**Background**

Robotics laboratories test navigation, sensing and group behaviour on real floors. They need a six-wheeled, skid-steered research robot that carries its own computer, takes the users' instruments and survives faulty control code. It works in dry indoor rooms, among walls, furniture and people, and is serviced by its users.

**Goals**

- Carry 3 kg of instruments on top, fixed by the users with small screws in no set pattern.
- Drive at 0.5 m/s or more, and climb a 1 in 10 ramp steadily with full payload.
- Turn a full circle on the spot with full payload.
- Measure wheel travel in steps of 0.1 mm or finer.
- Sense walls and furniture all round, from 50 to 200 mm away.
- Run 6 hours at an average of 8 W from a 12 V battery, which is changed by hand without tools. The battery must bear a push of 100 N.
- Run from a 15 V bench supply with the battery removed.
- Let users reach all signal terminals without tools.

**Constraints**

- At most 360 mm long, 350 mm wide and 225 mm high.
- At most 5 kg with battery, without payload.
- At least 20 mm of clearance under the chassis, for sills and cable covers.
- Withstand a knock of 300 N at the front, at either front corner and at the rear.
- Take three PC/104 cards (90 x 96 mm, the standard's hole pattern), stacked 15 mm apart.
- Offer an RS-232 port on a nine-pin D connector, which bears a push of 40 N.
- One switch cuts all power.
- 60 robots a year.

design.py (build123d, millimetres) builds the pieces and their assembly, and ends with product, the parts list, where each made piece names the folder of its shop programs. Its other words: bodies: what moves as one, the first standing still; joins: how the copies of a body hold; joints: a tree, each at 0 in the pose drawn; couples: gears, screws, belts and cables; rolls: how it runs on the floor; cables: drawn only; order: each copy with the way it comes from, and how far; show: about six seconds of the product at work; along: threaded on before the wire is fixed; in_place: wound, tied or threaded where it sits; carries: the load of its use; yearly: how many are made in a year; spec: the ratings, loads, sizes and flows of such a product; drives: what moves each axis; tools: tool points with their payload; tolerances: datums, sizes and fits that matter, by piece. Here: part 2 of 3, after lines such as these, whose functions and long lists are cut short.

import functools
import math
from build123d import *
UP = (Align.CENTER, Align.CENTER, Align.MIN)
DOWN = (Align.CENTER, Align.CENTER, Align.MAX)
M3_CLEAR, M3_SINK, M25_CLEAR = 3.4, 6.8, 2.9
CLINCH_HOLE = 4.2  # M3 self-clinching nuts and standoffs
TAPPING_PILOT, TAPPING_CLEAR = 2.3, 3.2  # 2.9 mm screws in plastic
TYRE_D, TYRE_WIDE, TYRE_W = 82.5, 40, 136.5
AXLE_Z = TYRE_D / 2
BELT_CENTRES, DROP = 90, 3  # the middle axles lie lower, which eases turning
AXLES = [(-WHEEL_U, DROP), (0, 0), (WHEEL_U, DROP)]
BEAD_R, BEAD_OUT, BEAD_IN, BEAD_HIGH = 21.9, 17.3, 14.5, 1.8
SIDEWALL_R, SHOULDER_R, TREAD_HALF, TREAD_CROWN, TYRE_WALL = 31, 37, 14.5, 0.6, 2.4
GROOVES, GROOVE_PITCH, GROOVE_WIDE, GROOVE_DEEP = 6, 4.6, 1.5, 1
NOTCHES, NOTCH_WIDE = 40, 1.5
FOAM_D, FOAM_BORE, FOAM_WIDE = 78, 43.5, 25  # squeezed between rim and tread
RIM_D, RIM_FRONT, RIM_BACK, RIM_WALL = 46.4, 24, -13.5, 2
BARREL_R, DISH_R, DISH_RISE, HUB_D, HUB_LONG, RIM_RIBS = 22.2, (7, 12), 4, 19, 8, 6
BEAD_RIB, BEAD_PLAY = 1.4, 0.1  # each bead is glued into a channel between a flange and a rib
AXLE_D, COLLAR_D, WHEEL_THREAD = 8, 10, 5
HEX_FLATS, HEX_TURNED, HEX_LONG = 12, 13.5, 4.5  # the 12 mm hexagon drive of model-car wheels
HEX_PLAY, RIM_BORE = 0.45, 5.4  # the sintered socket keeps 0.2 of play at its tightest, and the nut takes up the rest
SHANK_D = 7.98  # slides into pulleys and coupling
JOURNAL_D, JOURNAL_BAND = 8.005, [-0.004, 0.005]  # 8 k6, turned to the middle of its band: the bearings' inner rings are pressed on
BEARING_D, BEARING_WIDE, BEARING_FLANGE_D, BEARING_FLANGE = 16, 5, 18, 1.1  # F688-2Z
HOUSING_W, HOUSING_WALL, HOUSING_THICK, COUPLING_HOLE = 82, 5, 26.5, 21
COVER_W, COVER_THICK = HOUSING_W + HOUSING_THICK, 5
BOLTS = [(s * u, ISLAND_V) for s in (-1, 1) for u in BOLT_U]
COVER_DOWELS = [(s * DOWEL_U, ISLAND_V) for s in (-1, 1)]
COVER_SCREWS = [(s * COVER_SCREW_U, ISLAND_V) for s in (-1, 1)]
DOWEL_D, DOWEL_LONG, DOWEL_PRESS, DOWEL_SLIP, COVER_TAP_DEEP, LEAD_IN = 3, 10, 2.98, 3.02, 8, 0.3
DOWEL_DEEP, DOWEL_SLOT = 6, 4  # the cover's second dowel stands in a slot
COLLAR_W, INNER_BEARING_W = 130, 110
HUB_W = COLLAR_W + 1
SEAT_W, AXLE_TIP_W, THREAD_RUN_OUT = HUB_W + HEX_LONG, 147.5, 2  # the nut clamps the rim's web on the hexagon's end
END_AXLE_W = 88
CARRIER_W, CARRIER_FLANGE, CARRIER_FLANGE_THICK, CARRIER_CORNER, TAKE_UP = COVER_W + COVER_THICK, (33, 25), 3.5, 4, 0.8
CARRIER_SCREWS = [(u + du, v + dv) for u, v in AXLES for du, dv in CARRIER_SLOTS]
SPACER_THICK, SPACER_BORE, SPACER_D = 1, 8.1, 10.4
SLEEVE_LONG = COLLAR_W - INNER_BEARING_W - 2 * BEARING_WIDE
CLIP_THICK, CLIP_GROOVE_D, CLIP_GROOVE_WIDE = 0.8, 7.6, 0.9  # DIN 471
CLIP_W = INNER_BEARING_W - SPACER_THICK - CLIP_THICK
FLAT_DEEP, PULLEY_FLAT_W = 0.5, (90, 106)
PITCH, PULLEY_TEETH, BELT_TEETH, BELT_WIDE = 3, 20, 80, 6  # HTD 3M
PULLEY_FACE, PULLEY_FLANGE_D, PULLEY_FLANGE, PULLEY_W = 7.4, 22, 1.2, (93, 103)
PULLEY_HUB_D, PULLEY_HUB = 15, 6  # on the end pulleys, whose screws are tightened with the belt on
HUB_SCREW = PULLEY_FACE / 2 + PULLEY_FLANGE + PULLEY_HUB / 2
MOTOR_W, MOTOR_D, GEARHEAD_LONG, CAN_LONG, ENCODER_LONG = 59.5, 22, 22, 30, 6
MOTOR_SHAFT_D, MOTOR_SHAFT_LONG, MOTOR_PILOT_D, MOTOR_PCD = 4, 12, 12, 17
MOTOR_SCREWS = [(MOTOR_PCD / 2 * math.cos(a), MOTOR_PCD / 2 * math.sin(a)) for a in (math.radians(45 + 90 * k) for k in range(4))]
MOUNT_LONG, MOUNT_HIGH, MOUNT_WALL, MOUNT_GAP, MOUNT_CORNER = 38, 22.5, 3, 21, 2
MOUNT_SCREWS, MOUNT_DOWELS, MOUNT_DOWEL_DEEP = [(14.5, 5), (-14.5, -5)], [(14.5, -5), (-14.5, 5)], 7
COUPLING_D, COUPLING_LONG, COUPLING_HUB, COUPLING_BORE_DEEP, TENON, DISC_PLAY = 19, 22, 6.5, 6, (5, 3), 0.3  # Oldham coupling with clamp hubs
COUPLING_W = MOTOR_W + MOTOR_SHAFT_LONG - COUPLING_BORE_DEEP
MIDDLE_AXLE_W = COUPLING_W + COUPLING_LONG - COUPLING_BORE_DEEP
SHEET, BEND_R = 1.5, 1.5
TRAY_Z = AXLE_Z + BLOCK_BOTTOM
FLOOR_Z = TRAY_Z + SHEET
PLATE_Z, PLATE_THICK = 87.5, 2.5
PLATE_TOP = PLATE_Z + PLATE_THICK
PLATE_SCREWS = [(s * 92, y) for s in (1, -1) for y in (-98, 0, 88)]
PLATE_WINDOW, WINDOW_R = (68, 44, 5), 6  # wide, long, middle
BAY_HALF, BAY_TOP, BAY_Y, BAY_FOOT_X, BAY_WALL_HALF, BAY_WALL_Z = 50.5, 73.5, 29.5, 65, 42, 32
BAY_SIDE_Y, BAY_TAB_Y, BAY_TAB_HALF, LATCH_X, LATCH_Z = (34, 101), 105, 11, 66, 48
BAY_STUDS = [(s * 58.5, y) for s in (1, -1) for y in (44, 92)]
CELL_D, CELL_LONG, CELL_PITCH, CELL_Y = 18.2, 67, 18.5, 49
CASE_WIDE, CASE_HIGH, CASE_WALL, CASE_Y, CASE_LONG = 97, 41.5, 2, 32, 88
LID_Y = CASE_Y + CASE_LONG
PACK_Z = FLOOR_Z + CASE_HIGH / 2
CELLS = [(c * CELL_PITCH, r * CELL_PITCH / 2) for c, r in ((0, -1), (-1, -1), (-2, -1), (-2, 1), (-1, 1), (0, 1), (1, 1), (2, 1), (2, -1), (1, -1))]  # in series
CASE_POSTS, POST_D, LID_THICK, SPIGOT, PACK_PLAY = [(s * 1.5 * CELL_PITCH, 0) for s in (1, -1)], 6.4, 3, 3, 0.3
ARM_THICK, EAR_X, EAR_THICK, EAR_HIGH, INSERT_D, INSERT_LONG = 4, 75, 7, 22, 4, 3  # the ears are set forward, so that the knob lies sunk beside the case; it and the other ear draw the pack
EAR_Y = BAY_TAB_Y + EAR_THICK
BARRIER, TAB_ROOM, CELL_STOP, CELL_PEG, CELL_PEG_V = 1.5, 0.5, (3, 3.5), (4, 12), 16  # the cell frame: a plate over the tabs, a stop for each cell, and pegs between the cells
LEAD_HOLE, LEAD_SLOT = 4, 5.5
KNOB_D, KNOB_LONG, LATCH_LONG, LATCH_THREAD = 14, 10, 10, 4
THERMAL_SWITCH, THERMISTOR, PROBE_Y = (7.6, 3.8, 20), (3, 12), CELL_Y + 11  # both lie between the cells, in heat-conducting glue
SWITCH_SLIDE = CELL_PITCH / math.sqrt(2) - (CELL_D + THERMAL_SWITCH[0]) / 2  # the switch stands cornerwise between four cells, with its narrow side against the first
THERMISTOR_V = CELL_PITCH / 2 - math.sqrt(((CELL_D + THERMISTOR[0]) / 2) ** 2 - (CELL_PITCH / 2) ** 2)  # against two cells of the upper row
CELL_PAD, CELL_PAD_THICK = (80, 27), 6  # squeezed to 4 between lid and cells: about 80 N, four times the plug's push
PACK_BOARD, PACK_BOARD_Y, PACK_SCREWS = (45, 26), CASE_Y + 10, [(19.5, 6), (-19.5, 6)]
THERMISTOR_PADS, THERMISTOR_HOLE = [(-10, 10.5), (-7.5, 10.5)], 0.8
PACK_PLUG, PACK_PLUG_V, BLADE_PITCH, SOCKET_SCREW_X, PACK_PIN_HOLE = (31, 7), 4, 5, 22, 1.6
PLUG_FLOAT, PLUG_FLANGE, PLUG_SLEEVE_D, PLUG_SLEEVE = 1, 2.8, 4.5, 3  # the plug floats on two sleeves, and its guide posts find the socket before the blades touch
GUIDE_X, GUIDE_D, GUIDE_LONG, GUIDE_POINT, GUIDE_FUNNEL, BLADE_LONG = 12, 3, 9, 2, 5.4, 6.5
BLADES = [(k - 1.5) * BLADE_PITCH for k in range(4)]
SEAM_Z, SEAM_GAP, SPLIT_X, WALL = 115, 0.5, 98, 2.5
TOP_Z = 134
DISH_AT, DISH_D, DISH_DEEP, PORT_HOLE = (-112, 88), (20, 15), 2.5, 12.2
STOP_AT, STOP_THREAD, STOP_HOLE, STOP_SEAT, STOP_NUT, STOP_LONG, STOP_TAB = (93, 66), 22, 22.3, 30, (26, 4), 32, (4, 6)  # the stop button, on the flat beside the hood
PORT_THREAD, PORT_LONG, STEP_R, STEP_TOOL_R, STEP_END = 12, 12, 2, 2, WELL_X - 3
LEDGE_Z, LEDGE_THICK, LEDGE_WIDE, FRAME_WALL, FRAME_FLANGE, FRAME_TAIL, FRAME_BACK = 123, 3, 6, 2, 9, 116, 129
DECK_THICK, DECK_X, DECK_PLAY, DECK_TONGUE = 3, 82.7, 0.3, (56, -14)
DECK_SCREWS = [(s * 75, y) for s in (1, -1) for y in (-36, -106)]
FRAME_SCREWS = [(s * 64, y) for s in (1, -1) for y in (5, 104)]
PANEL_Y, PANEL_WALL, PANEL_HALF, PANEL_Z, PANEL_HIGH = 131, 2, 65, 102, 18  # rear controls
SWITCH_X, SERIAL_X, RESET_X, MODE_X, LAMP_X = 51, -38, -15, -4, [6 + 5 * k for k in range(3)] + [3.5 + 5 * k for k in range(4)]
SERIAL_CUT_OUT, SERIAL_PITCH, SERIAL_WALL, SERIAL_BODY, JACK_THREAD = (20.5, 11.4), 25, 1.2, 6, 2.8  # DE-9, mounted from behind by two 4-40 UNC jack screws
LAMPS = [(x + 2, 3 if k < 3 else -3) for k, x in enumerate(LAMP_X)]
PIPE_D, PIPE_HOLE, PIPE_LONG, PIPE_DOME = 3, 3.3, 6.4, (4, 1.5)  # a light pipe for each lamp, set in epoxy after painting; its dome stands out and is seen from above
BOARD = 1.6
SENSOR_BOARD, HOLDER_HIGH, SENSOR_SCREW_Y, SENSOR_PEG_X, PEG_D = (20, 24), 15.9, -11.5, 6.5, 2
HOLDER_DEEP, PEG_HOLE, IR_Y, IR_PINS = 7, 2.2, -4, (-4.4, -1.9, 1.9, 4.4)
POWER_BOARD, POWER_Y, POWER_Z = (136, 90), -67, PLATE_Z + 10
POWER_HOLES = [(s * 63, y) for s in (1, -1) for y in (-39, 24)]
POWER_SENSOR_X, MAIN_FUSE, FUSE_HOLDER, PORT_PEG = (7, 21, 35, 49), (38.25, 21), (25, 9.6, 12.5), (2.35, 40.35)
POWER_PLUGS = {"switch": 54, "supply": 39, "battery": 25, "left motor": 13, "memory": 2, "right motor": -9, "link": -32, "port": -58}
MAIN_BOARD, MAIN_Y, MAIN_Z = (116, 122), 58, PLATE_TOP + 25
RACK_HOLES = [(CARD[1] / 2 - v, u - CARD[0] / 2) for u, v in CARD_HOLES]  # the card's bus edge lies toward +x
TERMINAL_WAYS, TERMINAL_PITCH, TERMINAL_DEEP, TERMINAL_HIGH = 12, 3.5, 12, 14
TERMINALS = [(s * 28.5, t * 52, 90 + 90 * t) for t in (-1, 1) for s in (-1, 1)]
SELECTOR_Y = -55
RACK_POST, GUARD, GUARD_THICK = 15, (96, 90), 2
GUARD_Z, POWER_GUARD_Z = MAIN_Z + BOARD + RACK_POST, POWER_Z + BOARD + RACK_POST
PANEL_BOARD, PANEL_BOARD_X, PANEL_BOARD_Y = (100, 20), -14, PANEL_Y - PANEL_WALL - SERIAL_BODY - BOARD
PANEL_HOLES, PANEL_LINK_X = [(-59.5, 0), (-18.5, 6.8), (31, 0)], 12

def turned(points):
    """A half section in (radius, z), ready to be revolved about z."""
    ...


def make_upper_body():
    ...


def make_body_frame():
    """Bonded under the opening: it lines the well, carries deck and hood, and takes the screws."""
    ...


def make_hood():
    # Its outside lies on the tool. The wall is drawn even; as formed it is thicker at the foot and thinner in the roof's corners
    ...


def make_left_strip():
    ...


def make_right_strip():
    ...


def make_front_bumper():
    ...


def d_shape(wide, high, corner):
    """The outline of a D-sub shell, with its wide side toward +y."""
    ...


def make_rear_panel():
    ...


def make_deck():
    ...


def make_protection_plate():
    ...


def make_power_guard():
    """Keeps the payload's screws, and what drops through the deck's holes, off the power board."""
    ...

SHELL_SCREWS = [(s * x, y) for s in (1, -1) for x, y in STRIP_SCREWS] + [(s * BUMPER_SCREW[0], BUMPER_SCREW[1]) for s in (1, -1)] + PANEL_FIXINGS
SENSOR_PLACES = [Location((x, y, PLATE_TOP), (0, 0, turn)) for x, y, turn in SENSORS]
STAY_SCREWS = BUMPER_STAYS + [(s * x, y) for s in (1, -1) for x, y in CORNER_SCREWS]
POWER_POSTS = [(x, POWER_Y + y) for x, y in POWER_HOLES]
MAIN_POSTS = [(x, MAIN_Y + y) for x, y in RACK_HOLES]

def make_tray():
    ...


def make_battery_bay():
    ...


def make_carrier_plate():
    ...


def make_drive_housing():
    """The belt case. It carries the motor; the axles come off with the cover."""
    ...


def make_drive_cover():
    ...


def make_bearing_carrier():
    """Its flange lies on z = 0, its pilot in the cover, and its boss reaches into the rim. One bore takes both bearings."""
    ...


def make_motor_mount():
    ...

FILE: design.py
def axle(start):
    """An axle from start to its threaded tip; its origin lies on the collar's inner face."""
    r, shank, c, thread, groove = JOURNAL_D / 2, SHANK_D / 2, 0.5, WHEEL_THREAD / 2, CLIP_W + CLIP_THICK
    corner = HEX_TURNED / 2  # the hexagon's corners are turned off
    rows = [(0, start), (shank - c, start), (shank, start + c), (shank, groove - CLIP_GROOVE_WIDE), (CLIP_GROOVE_D / 2, groove - CLIP_GROOVE_WIDE), (CLIP_GROOVE_D / 2, groove), (shank, groove),
            (shank, INNER_BEARING_W - c), (r, INNER_BEARING_W), (r, COLLAR_W), (COLLAR_D / 2, COLLAR_W), (COLLAR_D / 2, HUB_W), (corner, HUB_W), (corner, SEAT_W - c), (corner - c, SEAT_W),
            (thread, SEAT_W), (thread, AXLE_TIP_W - c), (thread - c, AXLE_TIP_W), (0, AXLE_TIP_W)]
    with BuildPart(mode=Mode.PRIVATE) as shaft:
        revolve(turned([(x, w - COLLAR_W) for x, w in rows]), Axis.Z)
        with BuildSketch(Plane.XY.offset(start - COLLAR_W)):
            RegularPolygon(HEX_FLATS / 2, 6, major_radius=False)
        extrude(amount=AXLE_TIP_W - start, mode=Mode.INTERSECT)
        with Locations((0, AXLE_D / 2 - FLAT_DEEP + 1, PULLEY_FLAT_W[0] - COLLAR_W)):  # for the pulleys' set screws
            Box(AXLE_D, 2, PULLEY_FLAT_W[1] - PULLEY_FLAT_W[0], align=UP, mode=Mode.SUBTRACT)
    return shaft.part


def make_end_axle():
    return axle(END_AXLE_W)


def make_middle_axle():
    return axle(MIDDLE_AXLE_W)


def make_spacer_ring():
    """Keeps the circlip off the bearing's outer ring."""
    with BuildPart() as ring:
        Cylinder(SPACER_D / 2, SPACER_THICK, align=UP)
        Cylinder(SPACER_BORE / 2, SPACER_THICK, align=UP, mode=Mode.SUBTRACT)
    return ring.part


def make_bearing_sleeve():
    """Stops the second bearing's inner ring before its flange meets the carrier."""
    with BuildPart() as sleeve:
        Cylinder(SPACER_D / 2, SLEEVE_LONG, align=UP)
        Cylinder(SPACER_BORE / 2, SLEEVE_LONG, align=UP, mode=Mode.SUBTRACT)
    return sleeve.part


# ======== Wheel
def rim_section():
    """Half section of the rim: the dished face from the hub to the lip, the barrel with its two bead channels, then the back."""
    inner, floor, middle, r = BARREL_R - RIM_WALL, HUB_LONG + DISH_RISE, TYRE_W - HUB_W, RIM_D / 2
    face = [(DISH_R[0], HUB_LONG), (DISH_R[1], floor), (inner, floor), (inner + 0.3, RIM_FRONT), (r, RIM_FRONT)]
    channel = [(r, BEAD_OUT), (BARREL_R, BEAD_OUT), (BARREL_R, BEAD_IN - BEAD_PLAY), (r, BEAD_IN - BEAD_PLAY), (r, BEAD_IN - BEAD_PLAY - BEAD_RIB), (BARREL_R, BEAD_IN - BEAD_PLAY - BEAD_RIB)]
    barrel = [(x, middle + z) for x, z in channel] + [(x, middle - z) for x, z in channel[::-1]]
    back = [(r, RIM_BACK), (inner, RIM_BACK), (inner, floor - RIM_WALL), (DISH_R[1] + 0.7, floor - RIM_WALL), (HUB_D / 2, HUB_LONG - 1), (HUB_D / 2, 0)]
    with BuildSketch(Plane.XZ, mode=Mode.PRIVATE) as section:
        Polygon((0, HUB_LONG), *face, *barrel, *back, (0, 0), align=None)
        for corner, blend in zip(face + [back[0], back[2]], (2, 5, 1.5, 1, 0.5, 0.8, 0.8)):
            fillet(section.vertices().sort_by_distance(corner)[0], blend)
    return section.sketch


def make_rim():
    floor, reach, root = HUB_LONG + DISH_RISE - 1, BARREL_R - RIM_WALL + 0.3, HUB_D / 2 - 0.5
    with BuildPart(mode=Mode.PRIVATE) as rib:  # behind the dish
        with BuildSketch(Plane.XZ):
            Polygon((root, 0.5), (reach, 3), (reach, floor), (DISH_R[1] + 0.5, floor), (root, HUB_LONG), align=None)
        extrude(amount=RIM_WALL / 2, both=True)
    with BuildPart() as rim:
        revolve(rim_section(), Axis.Z)
        with PolarLocations(0, RIM_RIBS):
            add(rib.part)
        with BuildSketch():  # socket for the axle's hexagon
            RegularPolygon((HEX_FLATS + HEX_PLAY) / 2, 6, major_radius=False)
        extrude(amount=HEX_LONG, mode=Mode.SUBTRACT)
        Cone(HEX_FLATS / 2 + 1.5, HEX_FLATS / 2, 1, align=UP, mode=Mode.SUBTRACT)
        Cylinder(RIM_BORE / 2, HUB_LONG, align=UP, mode=Mode.SUBTRACT)
    return rim.part


def tyre_section(wall):
    """The tyre's outside, or the room wall inside it, in (radius, z); both reach in to the axis."""
    r, half = TYRE_D / 2 - wall, TYRE_WIDE / 2 - wall
    bead = BEAD_IN if wall else BEAD_OUT
    with BuildSketch(Plane.XZ, mode=Mode.PRIVATE) as section:
        with BuildLine():
            edge = (r - TREAD_CROWN, TREAD_HALF - wall / 4)
            root = (BEAD_R + BEAD_HIGH, bead)
            ThreePointArc((edge[0], -edge[1]), (r, 0), edge)
            for s in (1, -1):
                Spline((edge[0], s * edge[1]), (SHOULDER_R - 0.55 * wall, s * (half - 1.1 + wall * 0.15)), (SIDEWALL_R, s * half), (root[0], s * root[1]), tangents=((-0.1, s), (-1, -0.9 * s)))
                Line((root[0], s * bead), (0, s * bead))
            Line((0, bead), (0, -bead))
        make_face()
    return section.sketch


def tyre_outside():
    with BuildPart(mode=Mode.PRIVATE) as tyre:
        with BuildSketch(Plane.XZ):
            add(tyre_section(0).faces()[0].transform_shape(Plane.XZ.forward_transform))
            with Locations((TYRE_D / 2, 0)), GridLocations(0, GROOVE_PITCH, 1, GROOVES):
                Rectangle(2 * GROOVE_DEEP, GROOVE_WIDE, mode=Mode.SUBTRACT)
        revolve(axis=Axis.Z)
        with Locations(*[Rot(0, 0, 360 * k / NOTCHES) * Pos(TYRE_D / 2 - 1, 0, s * (TREAD_HALF + 3.4)) * Rot(0, -45 * s, 0) for k in range(NOTCHES) for s in (1, -1)]):  # shoulder blocks
            Box(4.4, NOTCH_WIDE, 10, mode=Mode.SUBTRACT)
    return tyre.part


def make_tyre():
    with BuildPart() as tyre:
        add(tyre_outside())
        revolve(tyre_section(TYRE_WALL), Axis.Z, mode=Mode.SUBTRACT)
        Cylinder(BEAD_R, TYRE_WIDE, mode=Mode.SUBTRACT)
    return tyre.part


def make_tyre_insert():
    with BuildPart() as foam:
        Cylinder(FOAM_D / 2, FOAM_WIDE, align=UP)
        Cylinder(FOAM_BORE / 2, FOAM_WIDE, align=UP, mode=Mode.SUBTRACT)
    return foam.part


# ======== Battery (x across, y down, z rearward from the case's front)
def case_room(play=0):
    with BuildSketch(mode=Mode.PRIVATE) as room:
        RectangleRounded(CASE_WIDE - 2 * (CASE_WALL + play), CASE_HIGH - 2 * (CASE_WALL + play), 3)
    return room.sketch


def make_battery_case():
    with BuildPart() as case:
        with BuildSketch():
            RectangleRounded(CASE_WIDE, CASE_HIGH, 5)
        extrude(amount=CASE_LONG)
        chamfer(case.faces().sort_by(Axis.Z)[0].edges(), 1)
        with BuildSketch(Plane.XY.offset(CASE_WALL)):
            add(case_room())
        extrude(amount=CASE_LONG, mode=Mode.SUBTRACT)
        with Locations(*[(x, v, CASE_WALL) for x, v in CASE_POSTS]):
            Cylinder(POST_D / 2, CASE_LONG - CASE_WALL, align=UP)
        with Locations(*[(x, v, CASE_LONG) for x, v in CASE_POSTS]):
            Cylinder(TAPPING_PILOT / 2, 9, align=DOWN, mode=Mode.SUBTRACT)
        with Locations((0, -PACK_PLUG_V)):
            Box(PACK_PLUG[0] + 2 * PACK_PLAY, PACK_PLUG[1] + 2 * PACK_PLAY, 2 * CASE_WALL, mode=Mode.SUBTRACT)
        chamfer(case.faces().filter_by(Plane.XY).sort_by(Axis.Z)[1].inner_wires().sort_by(SortBy.LENGTH)[-1].edges(), 0.8)  # leads the socket into its window
    return case.part


def make_cell_frame():
    """Covers the cells' front tabs and carries the pack board, so that the pack is wired on the bench and slides into its case as one."""
    stop, board, edge = CELL_Y - CASE_Y, PACK_BOARD_Y - CASE_Y, CASE_HIGH / 2 - CASE_WALL - PACK_PLAY
    face, (minus_x, minus_v), (plus_x, plus_v) = stop - TAB_ROOM - BARRIER, CELLS[0], CELLS[-1]
    with BuildPart() as frame:
        with BuildSketch(Plane.XY.offset(face)):
            add(case_room(PACK_PLAY))
            with Locations(*CASE_POSTS):
                Circle(POST_D / 2 + PACK_PLAY, mode=Mode.SUBTRACT)
            with Locations((minus_x, -minus_v), (-CELL_PITCH / 2, -THERMISTOR_V)):  # for the black lead, and the thermistor's
                Circle(LEAD_HOLE / 2, mode=Mode.SUBTRACT)
            SlotCenterPoint(((plus_x + CELL_PITCH / 2) / 2, -plus_v / 2), (plus_x, -plus_v), LEAD_SLOT, mode=Mode.SUBTRACT)  # for the red leads
        extrude(amount=BARRIER)
        with Locations(*[(x, math.copysign(edge - CELL_STOP[1] / 2, v), CASE_WALL) for x, v in CELLS]):  # legs from the cells to the case's floor
            Box(*CELL_STOP, stop - CASE_WALL, align=UP)
        with Locations(*[(x, s * CELL_PEG_V, face) for x, _ in CASE_POSTS for s in (1, -1)]):
            Cylinder(CELL_PEG[0] / 2, CELL_PEG[1], align=UP)
        chamfer(frame.edges().group_by(Axis.Z)[-1], 0.8)
        with Locations(*[(x, -v, board) for x, v in PACK_SCREWS]):
            Cylinder(2.8, face - board, align=UP)
            Cylinder(0.85, face - board + 0.5, align=UP, mode=Mode.SUBTRACT)
    return frame.part


def make_battery_lid():
    inner, front, seat = CASE_WIDE / 2 + PACK_PLAY, BAY_TAB_Y - LID_Y, EAR_Y - LID_Y
    outer, level = inner + ARM_THICK, PACK_Z - LATCH_Z
    with BuildPart() as lid:
        with BuildSketch():
            RectangleRounded(CASE_WIDE, CASE_HIGH, 5)
        extrude(amount=LID_THICK)
        with BuildSketch(Plane.XZ.offset(-level)) as ears:  # an arm runs forward on each side of the case, and ends in an ear
            Polygon((0, 0), (inner, 0), (inner, front), (EAR_X, front), (EAR_X, seat), (outer, seat), (outer, LID_THICK), (0, LID_THICK), align=None)
            fillet(ears.vertices().filter_by(lambda v: v.X > inner + 1), 2)
            mirror(about=Plane.YZ)
        extrude(amount=EAR_HIGH / 2, both=True)
        with Locations(*CASE_POSTS):
            Cylinder(TAPPING_CLEAR / 2, LID_THICK, align=UP, mode=Mode.SUBTRACT)
        with Locations((LATCH_X, level, seat)):  # the thumb screw's thread draws back into the ear, and the insert keeps it captive
            Cylinder(M3_CLEAR / 2, EAR_THICK, align=DOWN, mode=Mode.SUBTRACT)
            Cylinder(INSERT_D / 2, INSERT_LONG, align=DOWN, mode=Mode.SUBTRACT)
        with BuildSketch():  # spigot
            add(case_room(PACK_PLAY))
            Rectangle(CELL_PAD[0] + 1.5, CELL_PAD[1] + 1.5, mode=Mode.SUBTRACT)
        extrude(amount=-SPIGOT)
    return lid.part


def make_cell_pad():
    """Presses the cells against their stops."""
    with BuildPart() as pad:
        with BuildSketch():
            RectangleRounded(*CELL_PAD, 2)
            with Locations(*CASE_POSTS):
                Circle(POST_D / 2 + 0.5, mode=Mode.SUBTRACT)
        extrude(amount=CELL_PAD_THICK)
    return pad.part


# ======== Boards, bare, with the underside on z = 0
def bare_board(size, holes, middle=(0, 0)):
    with BuildPart(mode=Mode.PRIVATE) as board:
        with BuildSketch():
            with Locations(middle):
                Rectangle(*size)
            for x, y, d in holes:
                with Locations((x, y)):
                    Circle(d / 2, mode=Mode.SUBTRACT)
        extrude(amount=BOARD)
    return board.part


def make_sensor_board():
    return bare_board(SENSOR_BOARD, [(0, SENSOR_SCREW_Y, 2.7), (SENSOR_PEG_X, SENSOR_SCREW_Y, PEG_HOLE)], (0, -SENSOR_BOARD[1] / 2))


def make_power_board():
    return bare_board(POWER_BOARD, [(x, y, 3.2) for x, y in POWER_HOLES] + [(*MAIN_FUSE, 2.7)] + [(POWER_PLUGS["port"] + s * PORT_PEG[0], PORT_PEG[1], 3) for s in (1, -1)])


def make_main_board():
    return bare_board(MAIN_BOARD, [(x, y, 3.2) for x, y in RACK_HOLES])


def make_panel_board():  # its y runs downward
    return bare_board(PANEL_BOARD, [(x, -v, 2.4) for x, v in PANEL_HOLES] + [(SERIAL_X + s * SERIAL_PITCH / 2, 0, 3.2) for s in (1, -1)], (PANEL_BOARD_X, 0))


def make_pack_board():  # its y runs upward
    pins = [(x, PACK_PLUG_V) for x in BLADES] + [CELLS[0], CELLS[-1]]
    return bare_board(PACK_BOARD, [(*at, d) for points, d in ((PACK_SCREWS, 2.4), (pins, PACK_PIN_HOLE), (THERMISTOR_PADS, THERMISTOR_HOLE)) for at in points])


def make_sensor_holder():
    """Sets the sensor's height and heading, and shades it from behind."""
    with BuildPart() as holder:
        with BuildSketch():
            with Locations((0, SENSOR_SCREW_Y + HOLDER_DEEP / 2 - 0.75)):
                Rectangle(SENSOR_BOARD[0], 1.5)
            with Locations((0, SENSOR_SCREW_Y)):
                Circle(HOLDER_DEEP / 2 - 0.7)
                Circle(M25_CLEAR / 2, mode=Mode.SUBTRACT)
                with GridLocations(2 * SENSOR_PEG_X, 0, 2, 1):
                    Rectangle(PEG_D, HOLDER_DEEP - 1)
        extrude(amount=HOLDER_HIGH)
        with Locations((SENSOR_PEG_X, SENSOR_SCREW_Y, -1.5)):
            Cylinder(PEG_D / 2 - 0.05, HOLDER_HIGH + 3, align=UP)
    return holder.part


# ======== Bought parts
def screw(head, d, long, key):
    """A screw with the given half section of its head, and a hexagon socket."""
    top = max(z for r, z in head)
    with BuildPart() as part:
        revolve(turned([(0, top), *head, (d / 2, 0.3 - long), (d / 2 - 0.3, -long), (0, -long)]), Axis.Z)
        with BuildSketch(Plane.XY.offset(top)):
            RegularPolygon(key / 2, 6, major_radius=False)
        extrude(amount=-0.4 * d, mode=Mode.SUBTRACT)
    return part.part


def make_cap_screw(d, long):  # ISO 4762
    r = d / 2 + (1.25 if d == 3 else 1)
    return screw([(r - 0.25, d), (r, d - 0.25), (r, 0), (d / 2, 0)], d, long, d - 0.5)


def make_button_screw(long):  # ISO 7380, M3
    return screw([(1.3, 1.65), (2.2, 1.15), (2.85, 0.3), (2.85, 0), (1.5, 0)], 3, long, 2)


def make_sunk_screw(long):  # ISO 10642, M3
    return screw([(3.36, 0), (1.5, -1.86)], 3, long, 2)


def make_set_screw(long):  # ISO 4026, M3
    return screw([(1.5, 0)], 3, long, 1.5)


def make_pan_screw(d, long, head, high, point):  # ISO 7045, or a tapping screw with its point
    with BuildPart() as part:
        revolve(turned([(0, high), (0.3 * head, high), (head / 2, high / 2), (head / 2, 0), (d / 2, 0), (d / 2, point - long), (max(d / 2 - point / 2, 0.2), -long), (0, -long)]), Axis.Z)
        with Locations((0, 0, high)):
            for turn in (0, 90):
                Box(head / 2, 0.6, high, rotation=(0, 0, turn), mode=Mode.SUBTRACT)
    return part.part


def make_ring(bore, d, high, foot=0):
    with BuildPart() as ring:
        with Locations((0, 0, foot)):
            Cylinder(d / 2, high, align=UP)
            Cylinder(bore / 2, high, align=UP, mode=Mode.SUBTRACT)
    return ring.part


def make_nut(d, flats, high, collar=0):
    with BuildPart() as nut:
        with BuildSketch():
            RegularPolygon(flats / 2, 6, major_radius=False)
        extrude(amount=high)
        if collar:  # nylon insert
            with Locations((0, 0, high)):
                Cone(flats / 2 - 0.25, flats / 2 - 0.8, collar, align=UP)
        Cylinder(d / 2, high + collar, align=UP, mode=Mode.SUBTRACT)
    return nut.part


def make_clinch_nut():
    with BuildPart() as nut:
        revolve(turned([(1.5, -0.9), (CLINCH_HOLE / 2, -0.9), (CLINCH_HOLE / 2, 0), (3.15, 0), (3.15, 1.5), (1.5, 1.5)]), Axis.Z)
    return nut.part


def make_pin(d, long):  # dowel or clinch stud
    with BuildPart() as pin:
        Cylinder(d / 2, long, align=UP)
        chamfer(pin.edges().filter_by(GeomType.CIRCLE), 0.3)
    return pin.part


def make_standoff(long, stud=0):
    with BuildPart() as standoff:
        with BuildSketch():
            RegularPolygon(2.75, 6, major_radius=False, rotation=30)
        extrude(amount=long)
        with Locations((0, 0, long - 8)):
            Cylinder(1.5, 8, align=UP, mode=Mode.SUBTRACT)
        if stud:
            Cylinder(1.5, stud, align=DOWN)
        else:
            Cylinder(1.5, 8, align=UP, mode=Mode.SUBTRACT)
    return standoff.part


def make_edge_strip():
    """Lines the carrier plate's window, where the leads pass."""
    wide, long, _ = PLATE_WINDOW
    with BuildPart() as strip:
        for z, high, lip in ((-1, 1, 2.5), (0, PLATE_THICK, 0), (PLATE_THICK, 1, 2.5)):
            with BuildSketch(Plane.XY.offset(z)):
                RectangleRounded(wide + 2 * lip, long + 2 * lip, WINDOW_R + lip)
                RectangleRounded(wide - 2, long - 2, WINDOW_R - 1, mode=Mode.SUBTRACT)
            extrude(amount=high)
    return strip.part


def make_thumb_screw():
    """Captive: only its tip is threaded, and its waist runs free in the lid's insert."""
    r, collar, waist = KNOB_D / 2, 1, LATCH_THREAD - LATCH_LONG
    with BuildPart() as part:
        revolve(turned([(0, KNOB_LONG), (r - 0.5, KNOB_LONG), (r, KNOB_LONG - 0.5), (r, collar + 0.5), (r - 0.5, collar), (4, collar), (4, 0), (1.1, 0), (1.1, waist), (1.5, waist),
                        (1.5, 0.3 - LATCH_LONG), (1.2, -LATCH_LONG), (0, -LATCH_LONG)]), Axis.Z)
        with Locations((0, 0, collar)), PolarLocations(r, 24):
            Box(0.6, 0.6, KNOB_LONG, rotation=(0, 0, 45), align=UP, mode=Mode.SUBTRACT)
    return part.part


def make_bearing_outer():
    """Its flange lies on z = 0."""
    r, flange = BEARING_D / 2, BEARING_FLANGE_D / 2
    with BuildPart() as ring:
        revolve(turned([(flange, 0), (flange, BEARING_FLANGE), (r, BEARING_FLANGE), (r, BEARING_WIDE), (6.8, BEARING_WIDE), (6.8, 4.7), (5.35, 4.7), (5.35, 0.3), (6.8, 0.3), (6.8, 0)]), Axis.Z)
    return ring.part


def make_coupling_hub(bore):
    """A clamp hub with its screw; the shaft enters at z = 0 and the tenon runs along x."""
    r, screw_at = COUPLING_D / 2, (6.2, 0, COUPLING_BORE_DEEP / 2)
    with BuildPart() as hub:
        with Locations((0, 0, COUPLING_HUB)):
            Box(COUPLING_D, *TENON, align=UP)
        Cylinder(r, COUPLING_LONG, align=UP, mode=Mode.INTERSECT)
        Cylinder(r, COUPLING_HUB, align=UP)
        Cylinder(bore / 2, COUPLING_BORE_DEEP, align=UP, mode=Mode.SUBTRACT)
        Box(r, 0.8, COUPLING_BORE_DEEP - 0.5, align=(Align.MIN, Align.CENTER, Align.MIN), mode=Mode.SUBTRACT)
        with Locations(Location(screw_at, (-90, 0, 0)) * Pos(0, 0, 2)):  # M2.5 clamp screw
            Cylinder(2.5, r, align=UP, mode=Mode.SUBTRACT)
            add(make_cap_screw(2.5, 6))
    return hub.part


def make_coupling_disc():
    half = COUPLING_LONG / 2 - COUPLING_HUB - DISC_PLAY
    with BuildPart() as disc:
        Cylinder(COUPLING_D / 2, 2 * half)
        with Locations(Pos(0, 0, -half), Pos(0, 0, half) * Rot(0, 0, 90)):
            Box(COUPLING_D + 1, TENON[0], 2 * TENON[1], mode=Mode.SUBTRACT)
    return disc.part


def make_circlip():
    inner = CLIP_GROOVE_D / 2
    with BuildPart() as ring:
        with BuildSketch():
            with Locations((0, 0.3)):
                Circle(inner + 1.2)
            with Locations((-2.1, -2.3), (2.1, -2.3)):
                Rectangle(2.4, 7, align=(Align.CENTER, Align.MAX))
            Circle(inner + 3.2, mode=Mode.INTERSECT)
            Circle(inner, mode=Mode.SUBTRACT)
            Rectangle(1.8, 10, align=(Align.CENTER, Align.MAX), mode=Mode.SUBTRACT)
            with Locations((-2.1, -5.4), (2.1, -5.4)):
                Circle(0.6, mode=Mode.SUBTRACT)
        extrude(amount=CLIP_THICK)
    return ring.part


PITCH_R = PULLEY_TEETH * PITCH / (2 * math.pi)
BELT_LAND, BELT_BACK, BELT_TOOTH = 0.38, 0.8, [(0.35, 1.15), (0.75, 0.75), (0.95, 0)]


def make_pulley(hub):
    with BuildPart() as pulley:
        with BuildSketch():
            Circle(PITCH_R - BELT_LAND)
            with PolarLocations(PITCH_R - BELT_LAND, PULLEY_TEETH, 180 / PULLEY_TEETH):
                RectangleRounded(2.56, 2, 0.85, mode=Mode.SUBTRACT)
        extrude(amount=PULLEY_FACE / 2, both=True)
        with Locations(*[(0, 0, s * (PULLEY_FACE + PULLEY_FLANGE) / 2) for s in (1, -1)]):
            Cylinder(PULLEY_FLANGE_D / 2, PULLEY_FLANGE)
        if hub:
            with Locations((0, 0, HUB_SCREW)):
                Cylinder(PULLEY_HUB_D / 2, PULLEY_HUB)
        Cylinder(AXLE_D / 2, 4 * PULLEY_FACE, mode=Mode.SUBTRACT)
        with Locations(Location((0, 0, HUB_SCREW if hub else 0), (-90, 0, 0))):  # M3 set screw
            Cylinder(1.5, PITCH_R, align=UP, mode=Mode.SUBTRACT)
    return pulley.part


def belt_point(s, h):
    """The point s along the loop from the top of the first pulley, h outside the pitch line."""
    lap, s = divmod(s, BELT_TEETH * PITCH / 2)
    turn = max(s - BELT_CENTRES, 0) / PITCH_R
    x, y = min(s, BELT_CENTRES) + (PITCH_R + h) * math.sin(turn), (PITCH_R + h) * math.cos(turn)
    return (BELT_CENTRES - x, -y) if lap else (x, y)


def make_belt():
    tooth = [(-u, d) for u, d in BELT_TOOTH[::-1]] + BELT_TOOTH
    with BuildPart() as belt:
        with BuildSketch():
            with Locations((BELT_CENTRES / 2, 0)):
                SlotCenterToCenter(BELT_CENTRES, 2 * (PITCH_R + BELT_BACK))
            Polygon(*[belt_point((k + 0.5) * PITCH + u, -BELT_LAND - d) for k in range(BELT_TEETH) for u, d in tooth][::-1], align=None, mode=Mode.SUBTRACT)
        extrude(amount=BELT_WIDE / 2, both=True)
    return belt.part


MOTOR_TAG_Z, MOTOR_TAG_U, ENCODER_Z = -GEARHEAD_LONG - CAN_LONG + 3, 3, -GEARHEAD_LONG - CAN_LONG - ENCODER_LONG / 2


def make_gear_motor():
    r, can = MOTOR_D / 2, -GEARHEAD_LONG - CAN_LONG
    with BuildPart() as motor:
        revolve(turned([(2.1, -4), (2.1, 2), (MOTOR_PILOT_D / 2 - 0.02, 2), (MOTOR_PILOT_D / 2 - 0.02, 0), (r, 0), (r, 1 - GEARHEAD_LONG), (r - 0.5, -GEARHEAD_LONG), (r - 0.1, -GEARHEAD_LONG - 1),
                        (r - 0.1, can), (r - 1, can), (r - 1, can - ENCODER_LONG), (0, can - ENCODER_LONG), (0, -4)]), Axis.Z)
        with Locations(*MOTOR_SCREWS):
            Cylinder(1.25, 4, align=DOWN, mode=Mode.SUBTRACT)
        with Locations(*[(s * MOTOR_TAG_U, r + 0.5, MOTOR_TAG_Z) for s in (1, -1)]):  # solder tags
            Box(2, 5, 0.5)
        with Locations((0, r, ENCODER_Z)):  # the encoder's keyed socket
            Box(9, 6, 4)
    return motor.part


def make_motor_shaft():
    with BuildPart() as shaft:
        with Locations((0, 0, -3.9)):
            Cylinder(MOTOR_SHAFT_D / 2 - 0.005, MOTOR_SHAFT_LONG + 3.9, align=UP)
        with Locations((0, MOTOR_SHAFT_D / 2 - FLAT_DEEP + 1, 4)):
            Box(MOTOR_SHAFT_D, 2, MOTOR_SHAFT_LONG, align=UP, mode=Mode.SUBTRACT)
    return shaft.part


def make_cell():
    with BuildPart() as cell:
        Cylinder(CELL_D / 2, CELL_LONG, align=UP)
        chamfer(cell.edges().filter_by(GeomType.CIRCLE), 0.4)
    return cell.part


def make_cell_tab():
    with BuildPart() as tab:
        Box(CELL_PITCH + 5, 5, 0.2)
    return tab.part


def make_thermal_switch():
    """Its leads leave at z = 0."""
    with BuildPart() as switch:
        Box(*THERMAL_SWITCH, align=UP)
        fillet(switch.edges().filter_by(Axis.Z), 0.3)
    return switch.part


def make_thermistor():
    with BuildPart() as probe:
        Cylinder(THERMISTOR[0] / 2, THERMISTOR[1], align=UP)
        fillet(probe.edges().sort_by(Axis.Z)[-1], 1)
    return probe.part


def make_pack_socket():
    """Stands on the pack board; its funnels take the guide posts, its slots the blades."""
    high = PACK_BOARD_Y - BOARD - CASE_Y
    with BuildPart() as socket:
        Box(*PACK_PLUG, high, align=UP)
        with Locations(*[(x, 0, high) for x in BLADES]):
            Box(1, 4.4, 7, align=DOWN, mode=Mode.SUBTRACT)
        chamfer([edge for wire in socket.faces().sort_by(Axis.Z)[-1].inner_wires() for edge in wire.edges()], 0.5)
        with Locations(*[(s * GUIDE_X, 0, high) for s in (1, -1)]):
            Cylinder(GUIDE_D / 2 + 0.05, high, align=DOWN, mode=Mode.SUBTRACT)
            Cone(GUIDE_D / 2, GUIDE_FUNNEL / 2, GUIDE_POINT, align=DOWN, mode=Mode.SUBTRACT)
    return socket.part


def make_bay_plug():
    """Its flange lies on z = 0; guide posts and blades point to -z, solder tags to +z."""
    tip = -SHEET - BLADE_LONG
    with BuildPart() as plug:
        with BuildSketch():
            RectangleRounded(2 * SOCKET_SCREW_X + 12, 12, 2)
            with GridLocations(2 * SOCKET_SCREW_X, 0, 2, 1):
                Circle(PLUG_SLEEVE_D / 2 + PLUG_FLOAT, mode=Mode.SUBTRACT)
        extrude(amount=PLUG_FLANGE)
        Box(*PACK_PLUG, SHEET, align=DOWN)
        with BuildSketch(Plane.XZ):
            with Locations(*[(x, 0) for x in BLADES]):
                Polygon((-0.4, PLUG_FLANGE + 4), (-0.4, tip + 1), (-0.1, tip), (0.1, tip), (0.4, tip + 1), (0.4, PLUG_FLANGE + 4), align=None)
        extrude(amount=2, both=True)
        with Locations(*[(s * GUIDE_X, 0, GUIDE_POINT - SHEET - GUIDE_LONG) for s in (1, -1)]):
            Cylinder(GUIDE_D / 2, GUIDE_LONG - GUIDE_POINT, align=UP)
            Cone(0.5, GUIDE_D / 2, GUIDE_POINT, align=DOWN)
    return plug.part

def make_ir_sensor():
    """Emitter and receiver side by side; it hangs under its board and looks along +y."""
    with BuildPart() as sensor:
        with Locations((0, IR_Y, 0)):
            Box(13, 6, 7, align=DOWN)
        with Locations(*[(s * 3.2, IR_Y + 2, -3.5) for s in (1, -1)]):
            Sphere(2.2)
    return sensor.part


def lever_foot(play):
    """The hooked foot that keeps the levers in their strip."""
    with BuildPart(mode=Mode.PRIVATE) as foot:
        for deep, low, high in ((2, 8, 11), (4, 7, 8.5)):
            with Locations((0, 2.5, low - play)):
                Box(TERMINAL_WAYS * TERMINAL_PITCH - 1 + 2 * play, deep + 2 * play, high - low + 2 * play, align=UP)
    return foot.part


def make_terminal_strip():
    """Wires enter the upright face toward -y, below the slanted one."""
    half, long = TERMINAL_DEEP / 2, TERMINAL_WAYS * TERMINAL_PITCH + 2
    with BuildPart() as strip:
        with BuildSketch(Plane.YZ):
            Polygon((-half, 0), (half, 0), (half, 11), (-2, 11), (-half, 6), align=None)
        extrude(amount=long / 2, both=True)
        with Locations(Location((0, -half, 3.2), (90, 0, 0))), GridLocations(TERMINAL_PITCH, 0, TERMINAL_WAYS, 1):
            Cylinder(0.9, 10, mode=Mode.SUBTRACT)
        add(lever_foot(0.04), mode=Mode.SUBTRACT)
    return strip.part


def make_terminal_levers():
    with BuildPart() as levers:
        with Locations((0, 2, 11)):
            Box(TERMINAL_WAYS * TERMINAL_PITCH, 7, TERMINAL_HIGH - 11, align=UP)
        add(lever_foot(0))
    return levers.part


def make_serial_selector():
    with BuildPart() as switch:
        Box(9.8, 6.7, 5.5, align=UP)
        with Locations((-1.2, 1.27, 5.5), (1.2, -1.27, 5.5)):
            Box(1.6, 1.4, 1.2, align=UP)
    return switch.part


def make_serial_port():  # DE-9 socket, upright on its board
    with BuildPart() as port:
        Box(30.8, 12.5, SERIAL_BODY, align=UP)
        with GridLocations(SERIAL_PITCH, 0, 2, 1):
            Cylinder(JACK_THREAD / 2, SERIAL_BODY, align=UP, mode=Mode.SUBTRACT)
        with BuildSketch(Plane.XY.offset(SERIAL_BODY)):
            add(d_shape(17, 8, 2))
            with Locations(*[((k - 2) * 2.77, 1.42) for k in range(5)], *[((k - 1.5) * 2.77, -1.42) for k in range(4)]):
                Circle(0.55, mode=Mode.SUBTRACT)
        extrude(amount=6)
    return port.part


def make_jack_screw():
    with BuildPart() as post:
        with BuildSketch():
            RegularPolygon(2.4, 6, major_radius=False, rotation=30)
        extrude(amount=4.8)
        with Locations((0, 0, 1)):
            Cylinder(JACK_THREAD / 2, 4, align=UP, mode=Mode.SUBTRACT)
        Cylinder(JACK_THREAD / 2, 6, align=DOWN)
    return post.part


def make_light_pipe():
    """Its frosted dome stands on z = 0."""
    (d, high), r, c = PIPE_DOME, PIPE_D / 2, LEAD_IN
    with BuildPart() as pipe:
        with BuildSketch(Plane.XZ):
            with BuildLine():
                Polyline((0, high), (0, -PIPE_LONG), (r - c, -PIPE_LONG), (r, c - PIPE_LONG), (r, 0), (d / 2, 0))
                TangentArc((0, high), (d / 2, 0), tangent=(1, 0))
            make_face()
        revolve(axis=Axis.Z)
    return pipe.part


def make_fuse_holder():
    """The main fuse's holder, with its cover clipped on."""
    long, wide, high = FUSE_HOLDER
    with BuildPart() as holder:
        Box(long, wide, high, align=UP)
        fillet(holder.edges().filter_by(Axis.X).group_by(Axis.Z)[-1], 2)
    return holder.part


def make_power_switch():
    with BuildPart() as switch:
        Box(21, 15, 2, align=UP)
        Box(18.9, 12.7, 12.5, align=DOWN)
        with BuildSketch(Plane.XZ):  # snap wedges
            for s in (1, -1):
                Polygon((s * 9.4, -2.05), (s * 10.2, -2.4), (s * 9.4, -8), align=None)
        extrude(amount=2.8, both=True)
        with BuildSketch(Plane.XZ):  # rocker
            Polygon((-8.3, 2), (8.3, 2), (8.3, 5), (0, 2.8), (-8.3, 2.6), align=None)
        extrude(amount=5.5, both=True)
        with Locations((0, 0, -12.5), (7, 0, -12.5)):
            Box(0.8, 4.8, 7.5, align=DOWN)
    return switch.part


def make_stop_button():
    """Its collar stands on z = 0. It latches when struck, and a turn of its head frees it."""
    r, foot = STOP_THREAD / 2, STOP_TAB[1] - STOP_LONG
    with BuildPart() as button:
        revolve(turned([(0, foot), (r, foot), (r, 0), (14, 0), (14, 2), (9, 3), (9, 10), (14, 12), (14, 18), (11, 21), (0, 22)]), Axis.Z)
        with Locations(*[(s * STOP_TAB[0], 0, foot) for s in (1, -1)]):
            Box(0.8, 4.8, STOP_TAB[1], align=DOWN)
    return button.part


def make_interface_connector():  # push-pull socket in an M12 x 1 panel thread
    r = PORT_THREAD / 2
    with BuildPart() as socket:
        revolve(turned([(0, -PORT_LONG), (r, -PORT_LONG), (r, 0), (r + 1, 0), (r + 1, 2.6), (r + 0.6, 3), (4.5, 3), (4.5, -4), (3.3, -4), (3.3, 0), (0, 0)]), Axis.Z)
        with Locations((0, 0), *PolarLocations(2, 6).local_locations):
            Cylinder(0.4, 8, mode=Mode.SUBTRACT)
            with Locations((0, 0, -PORT_LONG)):
                Cylinder(0.5, 3, align=DOWN)
    return socket.part


# ======== Places
SIDES = [Rot(0, 0, turn) * Location(Plane((0, 0, AXLE_Z), (0, 1, 0), (1, 0, 0))) for turn in (0, 180)]  # left, right
WHEELS = [side * Pos(u, v) for side in SIDES for u, v in AXLES]
WHEEL_NAMES = ["left front", "left middle", "left rear", "right rear", "right middle", "right front"]
BELTS = [(3 * side + 1, 3 * side + 2 * plane, plane) for side in (0, 1) for plane in (0, 1)]  # middle wheel, end wheel, plane
MIDDLE_PULLEYS = [WHEELS[middle] * Pos(0, 0, PULLEY_W[plane]) for middle, end, plane in BELTS]
END_PULLEYS = [WHEELS[end] * Pos(0, 0, PULLEY_W[plane]) * Rot(0, 180 * plane, 0) for middle, end, plane in BELTS]
BELT_SLOPE = math.degrees(math.asin(DROP / BELT_CENTRES))
REARWARD, FORWARD, FLIP = Rot(-90, 0, 0), Rot(90, 0, 0), Rot(180, 0, 0)
MAIN_TOP = Pos(0, MAIN_Y, MAIN_Z + BOARD)
PORT = Pos(*DISH_AT, TOP_Z - DISH_DEEP)
STOP = Pos(*STOP_AT, TOP_Z)
STOP_TIPS = [(STOP_AT[0] + s * STOP_TAB[0], STOP_AT[1], TOP_Z - STOP_LONG) for s in (-1, 1)]
PLUG_STUDS = [Pos(s * SOCKET_SCREW_X, BAY_Y, PACK_Z + PACK_PLUG_V) * FORWARD for s in (1, -1)]


def on_blocks(points, w, turn=Rot()):
    return [side * Pos(u, v, w) * turn for side in SIDES for u, v in points]


def level(points, z, turn=Rot()):
    return [Pos(x, y, z) * turn for x, y in points]


def tab_place(k):
    """The nickel tab from cell k to the next, at the rear and the front in turn."""
    (x0, v0), (x1, v1) = CELLS[k:k + 2]
    return Pos((x0 + x1) / 2, CELL_Y - 0.1 if k % 2 else CELL_Y + CELL_LONG + 0.1, PACK_Z + (v0 + v1) / 2) * REARWARD * Rot(0, 0, 90 if x0 == x1 else 0)


if __name__ == "__main__":
    tyre, foam, rim, end_axle, middle_axle, spacer = make_tyre(), make_tyre_insert(), make_rim(), make_end_axle(), make_middle_axle(), make_spacer_ring()
    housing, cover, mount, carrier, holder, sensor_board = make_drive_housing(), make_drive_cover(), make_motor_mount(), make_bearing_carrier(), make_sensor_holder(), make_sensor_board()
    motor_hub, axle_hub, disc, sleeve = make_coupling_hub(MOTOR_SHAFT_D), make_coupling_hub(AXLE_D), make_coupling_disc(), make_bearing_sleeve()
    plug_stud, plug_sleeve, plug_washer, jack_screw = make_pin(3, 10), make_ring(3.2, PLUG_SLEEVE_D, PLUG_SLEEVE), make_ring(3.2, 9, 0.8), make_jack_screw()
    outer_ring, inner_ring, circlip, belt = make_bearing_outer(), make_ring(AXLE_D, 10.6, BEARING_WIDE), make_circlip(), make_belt()
    middle_pulley, end_pulley, light_pipe = make_pulley(hub=False), make_pulley(hub=True), make_light_pipe()
    motor, motor_shaft, cell, cell_tab, ir_sensor, terminal, levers = make_gear_motor(), make_motor_shaft(), make_cell(), make_cell_tab(), make_ir_sensor(), make_terminal_strip(), make_terminal_levers()
    washer, wheel_nut, nut, clinch_nut, dowel, stud = make_ring(5.3, 10, 1), make_nut(WHEEL_THREAD, 8, 4.7, 1.5), make_nut(3, 5.5, 2.4, 1.6), make_clinch_nut(), make_pin(DOWEL_D, DOWEL_LONG), make_pin(3, 8)
    set_screw, motor_screw, mount_screw, cover_screw, block_bolt, deck_screw = make_set_screw(4), make_cap_screw(2.5, 6), make_cap_screw(3, 30), make_sunk_screw(10), make_sunk_screw(35), make_sunk_screw(12)
    short_screw, long_screw, sensor_screw = make_button_screw(6), make_button_screw(8), make_pan_screw(2.5, 20, 5, 2.1, 0.3)
    shell_screw, board_screw = make_pan_screw(2.9, 9.5, 5.5, 2.4, 2.3), make_pan_screw(2.2, 6.5, 4.2, 1.8, 1.8)
    body_post, main_post, rack_post, power_post = make_standoff(30), make_standoff(25), make_standoff(RACK_POST, 6), make_ring(3, CLINCH_HOLE, POWER_Z - PLATE_Z)
    bearing_places = [wheel * place for wheel in WHEELS for place in (Pos(0, 0, INNER_BEARING_W), Pos(0, 0, COLLAR_W) * FLIP)]
    terminal_places = [MAIN_TOP * Pos(x, y) * Rot(0, 0, turn) for x, y, turn in TERMINALS]
    on_flat = AXLE_D / 2 - FLAT_DEEP + 4
    assembly = Compound(children=[
        Location((0, 0, 0)) * make_tray(),  # Tray-1
        Location((0, 0, 0)) * make_battery_bay(),  # Battery bay-1
        Location((0, 0, PLATE_Z)) * make_carrier_plate(),  # Carrier plate-1
        Location((0, PLATE_WINDOW[2], PLATE_Z)) * make_edge_strip(),  # Edge strip-1
        Location((0, 0, 0)) * make_upper_body(),  # Upper body-1
        Location((0, 0, 0)) * make_body_frame(),  # Body frame-1
        Location((0, 0, 0)) * make_hood(),  # Hood-1
        Location((0, 0, 0)) * make_left_strip(),  # Left strip-1
        Location((0, 0, 0)) * make_right_strip(),  # Right strip-1
        Location((0, 0, 0)) * make_front_bumper(),  # Front bumper-1
        Location((0, 0, 0)) * make_rear_panel(),  # Rear panel-1
        Location((0, 0, LEDGE_Z)) * make_deck(),  # Deck-1
        Location((0, MAIN_Y, GUARD_Z)) * make_protection_plate(),  # Protection plate-1
        Location((0, POWER_Y, POWER_GUARD_Z)) * make_power_guard(),  # Power guard-1
        *[side * Pos(0, 0, HOUSING_W) * housing for side in SIDES],  # Drive housing
        *[side * Pos(0, 0, COVER_W) * cover for side in SIDES],  # Drive cover
        *[side * Pos(0, 0, MOTOR_W) * mount for side in SIDES],  # Motor mount
        *[side * Pos(0, 0, MOTOR_W) * motor for side in SIDES],  # Gear motor
        *[side * Pos(0, 0, MOTOR_W) * motor_shaft for side in SIDES],  # Motor shaft
        *[side * Pos(0, 0, COUPLING_W) * motor_hub for side in SIDES],  # Motor coupling hub
        *[side * Pos(0, 0, COUPLING_W + COUPLING_LONG / 2) * disc for side in SIDES],  # Coupling disc
        *[side * Pos(0, 0, COUPLING_W + COUPLING_LONG) * Rot(0, 0, 90) * FLIP * axle_hub for side in SIDES],  # Axle coupling hub
        *[wheel * Pos(0, 0, CARRIER_W) * carrier for wheel in WHEELS],  # Bearing carrier
        *[place * long_screw for place in on_blocks(CARRIER_SCREWS, CARRIER_W + CARRIER_FLANGE_THICK)],  # Carrier screw
        *[side * Pos(0, 0, COLLAR_W) * middle_axle for side in SIDES],  # Middle axle
        *[place * end_axle for place in on_blocks(AXLES[::2], COLLAR_W)],  # End axle
        *[place * outer_ring for place in bearing_places],  # Bearing outer ring
        *[place * inner_ring for place in bearing_places],  # Bearing inner ring
        *[wheel * Pos(0, 0, INNER_BEARING_W + BEARING_WIDE) * sleeve for wheel in WHEELS],  # Bearing sleeve
        *[wheel * Pos(0, 0, INNER_BEARING_W - SPACER_THICK) * spacer for wheel in WHEELS],  # Spacer ring
        *[wheel * Pos(0, 0, CLIP_W) * Rot(0, 0, 180) * circlip for wheel in WHEELS],  # Circlip
        *[place * middle_pulley for place in MIDDLE_PULLEYS],  # Middle pulley
        *[place * end_pulley for place in END_PULLEYS],  # End pulley
        *[place * Pos(0, on_flat, z) * REARWARD * set_screw for places, z in ((MIDDLE_PULLEYS, 0), (END_PULLEYS, HUB_SCREW)) for place in places],  # Set screw
        *[side * Pos(0, 0, w) * Rot(0, 0, turn) * belt for side in SIDES for w, turn in zip(PULLEY_W, (180 - BELT_SLOPE, BELT_SLOPE))],  # Belt
        *[place * dowel for place in on_blocks(COVER_DOWELS, COVER_W - DOWEL_DEEP)],  # Dowel
        *[place * dowel for place in on_blocks(MOUNT_DOWELS, HOUSING_W + HOUSING_WALL - DOWEL_LONG)],  # Dowel
        *[place * cover_screw for place in on_blocks(COVER_SCREWS, COVER_W + COVER_THICK)],  # Cover screw
        *[place * block_bolt for place in on_blocks(BOLTS, COVER_W + COVER_THICK)],  # Block bolt
        *[place * motor_screw for place in on_blocks(MOTOR_SCREWS, MOTOR_W + MOUNT_WALL)],  # Motor screw
        *[place * mount_screw for place in on_blocks(MOUNT_SCREWS, MOTOR_W, FLIP)],  # Mount screw
        *[wheel * Pos(0, 0, HUB_W) * rim for wheel in WHEELS],  # Rim
        *[wheel * Pos(0, 0, TYRE_W) * tyre for wheel in WHEELS],  # Tyre
        *[wheel * Pos(0, 0, TYRE_W - FOAM_WIDE / 2) * foam for wheel in WHEELS],  # Tyre insert
        *[wheel * Pos(0, 0, HUB_W + HUB_LONG) * washer for wheel in WHEELS],  # Wheel washer
        *[wheel * Pos(0, 0, HUB_W + HUB_LONG + 1) * wheel_nut for wheel in WHEELS],  # Wheel nut
        *[place * clinch_nut for place in on_blocks(BOLTS, HOUSING_W - SHEET, FLIP)],  # Clinch nut
        *[place * clinch_nut for place in level(PLATE_SCREWS, PLATE_Z - SHEET, FLIP)],  # Clinch nut
        Pos(LATCH_X, BAY_TAB_Y - SHEET, LATCH_Z) * FORWARD * clinch_nut,  # Clinch nut-15
        *[place * stud for place in level(BAY_STUDS, TRAY_Z)],  # Stud
        *[place * Pos(0, 0, -SHEET) * plug_stud for place in PLUG_STUDS],  # Plug stud
        *[place * plug_sleeve for place in PLUG_STUDS],  # Plug sleeve
        *[place * Pos(0, 0, PLUG_SLEEVE) * plug_washer for place in PLUG_STUDS],  # Plug washer
        *[place * nut for place in level(BAY_STUDS, FLOOR_Z + SHEET)],  # Nut
        *[place * Pos(0, 0, PLUG_SLEEVE + 0.8) * nut for place in PLUG_STUDS],  # Nut
        Pos(0, BAY_Y, PACK_Z + PACK_PLUG_V) * FORWARD * make_bay_plug(),  # Bay plug-1
        Pos(0, CASE_Y, PACK_Z) * REARWARD * make_battery_case(),  # Battery case-1
        Pos(0, CASE_Y, PACK_Z) * REARWARD * make_cell_frame(),  # Cell frame-1
        Pos(0, LID_Y, PACK_Z) * REARWARD * make_battery_lid(),  # Battery lid-1
        Pos(0, LID_Y, PACK_Z) * FORWARD * make_cell_pad(),  # Cell pad-1
        Pos(0, PACK_BOARD_Y, PACK_Z) * FORWARD * make_pack_board(),  # Pack board-1
        Pos(0, PACK_BOARD_Y - BOARD, PACK_Z + PACK_PLUG_V) * FORWARD * make_pack_socket(),  # Pack socket-1
        *[Pos(x, CELL_Y, PACK_Z + v) * REARWARD * cell for x, v in CELLS],  # Cell
        *[tab_place(k) * cell_tab for k in range(len(CELLS) - 1)],  # Cell tab
        Pos(CELL_PITCH / 2, PROBE_Y, PACK_Z) * REARWARD * Rot(0, 0, -45) * Pos(-SWITCH_SLIDE, 0) * make_thermal_switch(),  # Thermal switch-1
        Pos(-CELL_PITCH / 2, PROBE_Y, PACK_Z + THERMISTOR_V) * REARWARD * make_thermistor(),  # Thermistor-1
        Pos(LATCH_X, EAR_Y, LATCH_Z) * REARWARD * make_ring(3, INSERT_D, INSERT_LONG, -INSERT_LONG),  # Lid insert-1
        Pos(LATCH_X, EAR_Y, LATCH_Z) * REARWARD * make_thumb_screw(),  # Thumb screw-1
        *[place * body_post for place in level(DECK_SCREWS + FRAME_SCREWS, PLATE_TOP)],  # Body post
        *[place * main_post for place in level(MAIN_POSTS, PLATE_TOP)],  # Main board post
        *[place * rack_post for place in level(MAIN_POSTS, MAIN_Z + BOARD) + level(POWER_POSTS, POWER_Z + BOARD)],  # Rack post
        *[place * power_post for place in level(POWER_POSTS, PLATE_Z)],  # Power board post
        *[place * short_screw for place in level(PLATE_SCREWS, PLATE_TOP) + level(POWER_POSTS, POWER_GUARD_Z + GUARD_THICK)],  # Short screw
        *[place * long_screw for place in level(DECK_SCREWS + FRAME_SCREWS + MAIN_POSTS, PLATE_Z, FLIP)],  # Long screw
        *[place * long_screw for place in level(FRAME_SCREWS, LEDGE_Z) + level(MAIN_POSTS, GUARD_Z + GUARD_THICK)],  # Long screw
        *[place * deck_screw for place in level(DECK_SCREWS, LEDGE_Z + DECK_THICK)],  # Deck screw
        *[place * shell_screw for place in level(SHELL_SCREWS, PLATE_Z, FLIP) + level(STAY_SCREWS, PLATE_TOP)],  # Shell screw
        *[Pos(x, LID_Y + LID_THICK, PACK_Z + v) * REARWARD * shell_screw for x, v in CASE_POSTS],  # Shell screw
        *[Pos(x, PACK_BOARD_Y - BOARD, PACK_Z + v) * FORWARD * board_screw for x, v in PACK_SCREWS],  # Board screw
        *[Pos(x, PANEL_BOARD_Y, PANEL_Z + v) * FORWARD * board_screw for x, v in PANEL_HOLES],  # Board screw
        Location((0, POWER_Y, POWER_Z)) * make_power_board(),  # Power board-1
        Pos(0, POWER_Y, POWER_Z + BOARD) * Pos(*MAIN_FUSE) * make_fuse_holder(),  # Fuse holder-1
        Location((0, MAIN_Y, MAIN_Z)) * make_main_board(),  # Main board-1
        *[place * terminal for place in terminal_places],  # Terminal strip
        *[place * levers for place in terminal_places],  # Terminal levers
        MAIN_TOP * Pos(0, SELECTOR_Y) * make_serial_selector(),  # Serial selector-1
        Pos(0, PANEL_BOARD_Y, PANEL_Z) * REARWARD * make_panel_board(),  # Panel board-1
        Pos(SERIAL_X, PANEL_BOARD_Y + BOARD, PANEL_Z) * REARWARD * make_serial_port(),  # Serial port-1
        *[Pos(SERIAL_X + s * SERIAL_PITCH / 2, PANEL_Y - PANEL_WALL + SERIAL_WALL, PANEL_Z) * REARWARD * jack_screw for s in (1, -1)],  # Jack screw
        *[Pos(x, PANEL_Y, PANEL_Z + v) * REARWARD * light_pipe for x, v in LAMPS],  # Light pipe
        Pos(SWITCH_X, PANEL_Y, PANEL_Z) * REARWARD * make_power_switch(),  # Power switch-1
        PORT * make_interface_connector(),  # Interface connector-1
        PORT * Pos(0, 0, -WALL - 2.5) * make_nut(PORT_THREAD, 14, 2.5),  # Interface nut-1
        STOP * make_stop_button(),  # Stop button-1
        STOP * Pos(0, 0, -WALL - 0.1 - FRAME_WALL - STOP_NUT[1]) * make_nut(STOP_THREAD, *STOP_NUT),  # Stop nut-1
        *[place * holder for place in SENSOR_PLACES],  # Sensor holder
        *[place * Pos(0, 0, HOLDER_HIGH) * sensor_board for place in SENSOR_PLACES],  # Sensor board
        *[place * Pos(0, 0, HOLDER_HIGH) * ir_sensor for place in SENSOR_PLACES],  # Infrared sensor
        *[place * Pos(0, SENSOR_SCREW_Y, HOLDER_HIGH + BOARD) * sensor_screw for place in SENSOR_PLACES],  # Sensor screw
    ])


# ======== The product
def some(name, first, last=None):
    return [f"{name}-{k}" for k in range(first, (last or first) + 1)]


def put(copies, way, travel):
    return {"put": copies, "from": list(way), "travel": travel}


def axle_name(k):
    return f"Middle axle-{k // 3 + 1}" if k % 3 == 1 else f"End axle-{2 * (k // 3) + k % 3 // 2 + 1}"


def bearing(k):
    return [f"Bearing outer ring-{k}", f"Bearing inner ring-{k}"]


def wheel_body(k):
    """What turns with wheel k."""
    copies = [axle_name(k), *some("Bearing inner ring", 2 * k + 1, 2 * k + 2)]
    copies += [f"{name}-{k + 1}" for name in ("Rim", "Tyre", "Tyre insert", "Wheel washer", "Wheel nut", "Bearing sleeve", "Spacer ring", "Circlip")]
    for n, (middle, end, _) in enumerate(BELTS, 1):
        copies += {middle: [f"Middle pulley-{n}", f"Set screw-{n}"], end: [f"End pulley-{n}", f"Set screw-{n + 4}"]}.get(k, [])
    if k % 3 == 1:
        copies += [f"{name}-{k // 3 + 1}" for name in ("Motor shaft", "Motor coupling hub", "Coupling disc", "Axle coupling hub")]
    return copies


ABOVE, BELOW, BEHIND, AHEAD = (0, 0, 1), (0, 0, -1), (0, 1, 0), (0, -1, 0)
